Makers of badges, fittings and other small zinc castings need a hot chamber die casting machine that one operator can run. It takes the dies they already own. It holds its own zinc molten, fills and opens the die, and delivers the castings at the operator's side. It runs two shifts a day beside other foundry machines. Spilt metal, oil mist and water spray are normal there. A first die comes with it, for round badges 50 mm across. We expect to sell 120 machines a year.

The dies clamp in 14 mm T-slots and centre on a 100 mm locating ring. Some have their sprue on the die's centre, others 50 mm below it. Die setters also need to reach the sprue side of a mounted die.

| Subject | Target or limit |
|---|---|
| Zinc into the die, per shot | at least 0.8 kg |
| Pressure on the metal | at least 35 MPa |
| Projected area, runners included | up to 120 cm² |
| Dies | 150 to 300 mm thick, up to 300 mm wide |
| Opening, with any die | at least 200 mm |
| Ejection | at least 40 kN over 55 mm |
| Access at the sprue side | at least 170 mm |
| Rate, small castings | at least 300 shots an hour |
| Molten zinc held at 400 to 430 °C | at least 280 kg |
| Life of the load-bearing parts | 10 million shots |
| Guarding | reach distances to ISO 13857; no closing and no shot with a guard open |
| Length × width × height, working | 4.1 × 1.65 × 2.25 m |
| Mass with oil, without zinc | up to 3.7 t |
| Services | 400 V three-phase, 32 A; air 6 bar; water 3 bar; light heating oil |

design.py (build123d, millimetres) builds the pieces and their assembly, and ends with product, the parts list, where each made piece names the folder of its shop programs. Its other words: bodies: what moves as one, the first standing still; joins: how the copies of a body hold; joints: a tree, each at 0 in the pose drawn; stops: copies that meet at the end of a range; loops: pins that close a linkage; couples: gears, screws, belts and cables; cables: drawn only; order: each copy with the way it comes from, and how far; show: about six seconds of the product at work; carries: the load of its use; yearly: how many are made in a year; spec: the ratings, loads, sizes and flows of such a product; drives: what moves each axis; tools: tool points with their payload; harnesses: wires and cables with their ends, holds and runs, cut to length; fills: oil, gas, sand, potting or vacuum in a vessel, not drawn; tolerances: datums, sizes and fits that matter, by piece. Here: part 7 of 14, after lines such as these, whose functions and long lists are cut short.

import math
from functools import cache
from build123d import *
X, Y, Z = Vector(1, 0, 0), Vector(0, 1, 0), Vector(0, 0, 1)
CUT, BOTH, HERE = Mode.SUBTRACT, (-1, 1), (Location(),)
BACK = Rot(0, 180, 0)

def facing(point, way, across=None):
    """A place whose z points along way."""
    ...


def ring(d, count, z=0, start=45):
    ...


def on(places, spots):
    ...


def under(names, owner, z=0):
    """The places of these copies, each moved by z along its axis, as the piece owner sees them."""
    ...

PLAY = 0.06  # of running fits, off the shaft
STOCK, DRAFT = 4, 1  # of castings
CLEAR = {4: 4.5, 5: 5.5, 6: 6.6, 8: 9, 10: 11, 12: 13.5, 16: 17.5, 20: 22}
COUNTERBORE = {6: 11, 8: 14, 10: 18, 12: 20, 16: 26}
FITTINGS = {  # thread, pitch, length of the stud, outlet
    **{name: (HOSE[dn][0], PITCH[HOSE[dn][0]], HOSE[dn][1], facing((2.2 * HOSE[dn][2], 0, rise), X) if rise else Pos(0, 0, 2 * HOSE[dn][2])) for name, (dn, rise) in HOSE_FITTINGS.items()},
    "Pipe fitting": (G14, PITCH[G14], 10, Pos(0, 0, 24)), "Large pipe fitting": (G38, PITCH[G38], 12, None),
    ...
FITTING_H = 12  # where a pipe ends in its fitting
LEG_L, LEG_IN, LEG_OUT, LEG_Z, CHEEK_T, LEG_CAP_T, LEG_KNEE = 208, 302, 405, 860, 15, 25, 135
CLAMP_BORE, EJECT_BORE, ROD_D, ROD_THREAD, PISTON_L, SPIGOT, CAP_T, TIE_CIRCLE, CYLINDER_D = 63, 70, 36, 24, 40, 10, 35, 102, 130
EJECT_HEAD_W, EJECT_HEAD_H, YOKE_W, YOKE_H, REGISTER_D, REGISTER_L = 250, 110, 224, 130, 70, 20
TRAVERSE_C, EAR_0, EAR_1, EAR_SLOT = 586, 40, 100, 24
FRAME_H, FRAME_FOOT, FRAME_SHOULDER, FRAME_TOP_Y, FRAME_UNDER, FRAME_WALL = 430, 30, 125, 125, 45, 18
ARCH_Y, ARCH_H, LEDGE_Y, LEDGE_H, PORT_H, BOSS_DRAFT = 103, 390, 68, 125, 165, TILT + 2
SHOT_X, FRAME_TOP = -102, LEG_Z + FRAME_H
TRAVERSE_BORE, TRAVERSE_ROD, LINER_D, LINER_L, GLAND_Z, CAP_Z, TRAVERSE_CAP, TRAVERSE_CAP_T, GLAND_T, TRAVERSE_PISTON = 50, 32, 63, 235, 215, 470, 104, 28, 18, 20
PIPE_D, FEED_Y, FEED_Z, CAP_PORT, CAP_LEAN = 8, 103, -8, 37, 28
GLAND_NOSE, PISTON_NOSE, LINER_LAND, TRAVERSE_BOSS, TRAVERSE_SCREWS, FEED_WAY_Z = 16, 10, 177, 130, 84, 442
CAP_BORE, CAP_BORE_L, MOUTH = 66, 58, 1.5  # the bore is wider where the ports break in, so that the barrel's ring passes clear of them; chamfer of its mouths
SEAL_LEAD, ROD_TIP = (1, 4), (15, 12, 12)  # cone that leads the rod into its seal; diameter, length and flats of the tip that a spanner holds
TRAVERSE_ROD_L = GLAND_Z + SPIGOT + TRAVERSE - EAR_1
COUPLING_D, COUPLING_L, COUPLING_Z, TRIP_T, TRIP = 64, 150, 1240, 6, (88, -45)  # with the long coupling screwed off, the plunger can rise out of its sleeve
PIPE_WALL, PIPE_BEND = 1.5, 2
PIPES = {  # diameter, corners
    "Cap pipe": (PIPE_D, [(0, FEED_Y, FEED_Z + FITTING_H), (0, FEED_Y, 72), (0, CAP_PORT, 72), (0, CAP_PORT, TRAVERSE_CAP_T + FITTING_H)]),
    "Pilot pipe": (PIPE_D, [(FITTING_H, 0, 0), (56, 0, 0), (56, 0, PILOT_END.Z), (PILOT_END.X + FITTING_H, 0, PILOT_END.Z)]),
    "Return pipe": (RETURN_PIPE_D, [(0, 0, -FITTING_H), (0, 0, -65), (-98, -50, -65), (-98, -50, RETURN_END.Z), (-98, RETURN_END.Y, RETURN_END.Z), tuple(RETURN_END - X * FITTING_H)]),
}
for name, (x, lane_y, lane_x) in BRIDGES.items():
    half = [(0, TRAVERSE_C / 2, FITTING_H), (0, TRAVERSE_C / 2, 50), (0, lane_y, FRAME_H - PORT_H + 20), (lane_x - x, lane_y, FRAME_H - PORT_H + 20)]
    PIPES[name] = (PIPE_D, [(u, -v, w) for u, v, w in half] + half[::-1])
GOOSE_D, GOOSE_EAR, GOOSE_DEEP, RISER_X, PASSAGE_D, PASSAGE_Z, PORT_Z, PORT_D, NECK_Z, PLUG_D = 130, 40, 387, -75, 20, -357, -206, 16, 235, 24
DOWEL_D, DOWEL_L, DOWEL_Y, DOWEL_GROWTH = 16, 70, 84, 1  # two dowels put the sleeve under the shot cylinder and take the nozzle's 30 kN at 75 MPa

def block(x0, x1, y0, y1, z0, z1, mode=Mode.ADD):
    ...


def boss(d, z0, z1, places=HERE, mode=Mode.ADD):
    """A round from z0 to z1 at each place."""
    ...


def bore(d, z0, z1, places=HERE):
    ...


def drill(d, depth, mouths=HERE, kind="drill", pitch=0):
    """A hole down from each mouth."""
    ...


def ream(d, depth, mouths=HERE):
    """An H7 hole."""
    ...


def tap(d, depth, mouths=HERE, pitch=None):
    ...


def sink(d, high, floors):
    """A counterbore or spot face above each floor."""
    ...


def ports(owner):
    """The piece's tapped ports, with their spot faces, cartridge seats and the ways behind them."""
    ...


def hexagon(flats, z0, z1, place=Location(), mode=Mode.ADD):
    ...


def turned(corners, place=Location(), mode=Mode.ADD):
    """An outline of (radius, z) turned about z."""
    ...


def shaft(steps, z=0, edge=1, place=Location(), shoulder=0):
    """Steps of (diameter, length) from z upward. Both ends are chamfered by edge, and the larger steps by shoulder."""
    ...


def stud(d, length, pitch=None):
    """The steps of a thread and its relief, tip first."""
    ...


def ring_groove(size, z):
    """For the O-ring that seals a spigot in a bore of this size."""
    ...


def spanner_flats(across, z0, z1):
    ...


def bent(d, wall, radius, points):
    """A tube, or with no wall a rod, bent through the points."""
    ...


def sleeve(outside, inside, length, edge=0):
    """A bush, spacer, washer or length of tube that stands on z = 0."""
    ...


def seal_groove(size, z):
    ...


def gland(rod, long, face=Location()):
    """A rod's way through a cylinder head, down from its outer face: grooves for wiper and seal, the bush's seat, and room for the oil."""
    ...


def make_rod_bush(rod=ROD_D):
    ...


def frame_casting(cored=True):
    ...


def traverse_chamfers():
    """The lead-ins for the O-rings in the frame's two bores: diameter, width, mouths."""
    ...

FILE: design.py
def make_injection_frame():
    name = "Injection frame"
    with BuildPart() as casting:
        add(frame_casting())
        block(-2 * LEG_L, LEG_L, -2 * LEG_OUT, 2 * LEG_OUT, 0, FRAME_H, Mode.INTERSECT)
        block(-LEG_L, 0, 1 - ARCH_Y, ARCH_Y - 1, LEDGE_H, LEDGE_H + 20, CUT)
        sink(TRAVERSE_CAP + 5, 2 * STOCK, under("Traverse gland, Traverse cap", name))
        ream(LINER_D, CAP_Z - GLAND_Z, under("Traverse cap", name))
        ream(CAP_BORE, CAP_BORE_L, under("Traverse cap", name))
        for d, wide, mouths in traverse_chamfers():
            for mouth in mouths:
                turned([(0, 0), (d / 2 + wide, 0), (d / 2 - 1, -wide - 1), (0, -wide - 1)], mouth, CUT)
        ream(REGISTER_D, FRAME_H - ARCH_H, under("Foot block", name))
        sink(32, 2 * STOCK, under("Frame bolt", name))
        drill(CLEAR[16], FRAME_FOOT, under("Frame bolt", name))
        ream(12, FRAME_FOOT + 2, on(under("Frame dowel", name, 18), [BACK]))
        for end, deep in (("Traverse gland", 31), ("Traverse cap", 21)):
            tap(8, deep, on(under(end, name), ring(TRAVERSE_SCREWS, 4)))
        tap(16, LEDGE_H - FRAME_UNDER, on(under("Gooseneck screw", name, FRAME_UNDER - LEDGE_H - GOOSE_EAR), [BACK]))
        drill(CLEAR[16], 40, on(under("Gooseneck screw", name, FRAME_UNDER - LEDGE_H - GOOSE_EAR), [BACK]))
        ream(DOWEL_D, LEDGE_H - FRAME_UNDER, on(under("Gooseneck dowel", name, FRAME_UNDER - LEDGE_H - GOOSE_EAR), [BACK]))
        tap(16, FRAME_H - ARCH_H, under("Shot tie rod", name))
        drill(11, FRAME_H - ARCH_H, under("Trip rod", name, FRAME_TOP - COUPLING_Z))
        tap(4, 13, under("Probe bracket screw", name, -3))
        ports(name)
    return casting.part


def make_traverse_barrel():  # oil passes along its outside to both ends
    land, way = LINER_D - PLAY, LINER_D - 4
    with BuildPart() as liner:
        shaft([(land, 3), (way, LINER_LAND - 11), (land, 16), (way, LINER_L - LINER_LAND - 16), (land, 8)], edge=0.5)
        ring_groove(LINER_D, LINER_LAND)
        turned([(0, 0), (TRAVERSE_BORE / 2, 0), (TRAVERSE_BORE / 2, LINER_L - 3), (TRAVERSE_BORE / 2 + 1, LINER_L), (0, LINER_L)], mode=CUT)
        drill(6, 7, [facing((s * way / 2, 0, 7), X * s) for s in BOTH])
    return liner.part


def make_traverse_gland():
    with BuildPart() as piece:
        shaft([(LINER_D - PLAY, SPIGOT), (TRAVERSE_CAP, GLAND_T), (56, GLAND_NOSE)], -SPIGOT, shoulder=1)
        ring_groove(LINER_D, -SPIGOT / 2)
        gland(TRAVERSE_ROD, SPIGOT + GLAND_T + GLAND_NOSE, Pos(0, 0, GLAND_T + GLAND_NOSE))
        sink(COUNTERBORE[8], 9, under("Gland screw-1..4", "Traverse gland"))
        drill(CLEAR[8], GLAND_T, ring(TRAVERSE_SCREWS, 4, GLAND_T))
    return piece.part


def make_traverse_rod_bush():
    return make_rod_bush(TRAVERSE_ROD)


def make_traverse_cap():
    with BuildPart() as cap:
        turned([(0, 0), (TRAVERSE_CAP / 2, 0), (TRAVERSE_CAP / 2, TRAVERSE_CAP_T, 2), (25, TRAVERSE_CAP_T), (25, TRAVERSE_CAP_T + 14, 3), (0, TRAVERSE_CAP_T + 14)])
        shaft([(CAP_BORE - PLAY, 2 * SPIGOT)], -SPIGOT)
        ring_groove(CAP_BORE, -SPIGOT / 2)
        sink(COUNTERBORE[8], 9, under("Traverse cap screw-1..4", "Traverse cap"))
        drill(CLEAR[8], TRAVERSE_CAP_T, ring(TRAVERSE_SCREWS, 4, TRAVERSE_CAP_T))
        ports("Traverse cap")
        drill(4, 46, [Pos(0, CAP_PORT, TRAVERSE_CAP_T - 7) * Rot(-CAP_LEAN, 0, 0) * Pos(0, 0, 8)])
    return cap.part


def make_traverse_rod():  # in one with its piston
    neck = EAR_1 - EAR_0 + 0.2
    tip = -neck - 30 - ROD_TIP[1]
    with BuildPart() as rod:
        steps = [ROD_TIP[:2], *stud(20, 30), (EAR_SLOT - 0.1, neck), (TRAVERSE_ROD - PLAY, TRAVERSE_ROD_L), (44, PISTON_NOSE), (TRAVERSE_BORE - PLAY, TRAVERSE_PISTON)]
        shaft(steps, tip, 1.8, shoulder=0.5)
        for r, z, (wide, long) in ((TRAVERSE_ROD / 2, 0, SEAL_LEAD), (10, tip + ROD_TIP[1], (1.8, 1.8))):
            turned([(r - wide, z), (r + wide, z), (r + wide, z + 2 * long)], mode=CUT)
        seal_groove(TRAVERSE_BORE, TRAVERSE_ROD_L + PISTON_NOSE + TRAVERSE_PISTON / 2)
        spanner_flats(ROD_TIP[2], tip, tip + ROD_TIP[1] - 1)
    return rod.part


def make_thick_washer():  # under the traverse nuts and on the cradle's posts
    return sleeve(50, 20.5, 8, 0.5)


def make_pipe_fitting(name="Pipe fitting", pipe=PIPE_D):
    thread, _, long, _ = FITTINGS[name]
    with BuildPart() as fitting:
        boss(thread, -long, 2 * FITTING_H)
        hexagon(round(thread + 5.5), 0, 7)
        hexagon(round(1.25 * pipe + 7), 10, 2 * FITTING_H)
        bore(pipe - 3, -long, FITTING_H)
        bore(pipe, FITTING_H, 2 * FITTING_H)
    return fitting.part


def oil_pipe(name):
    d, points = PIPES[name]
    with BuildPart() as pipe:
        bent(d, PIPE_WALL, PIPE_BEND * d, points)
    return pipe.part


def make_outer_bridge_pipe():
    return oil_pipe("Outer bridge pipe")


def make_inner_bridge_pipe():
    return oil_pipe("Inner bridge pipe")


def make_cap_pipe():
    return oil_pipe("Cap pipe")


def make_pilot_pipe():
    return oil_pipe("Pilot pipe")


def make_return_pipe():
    return oil_pipe("Return pipe")
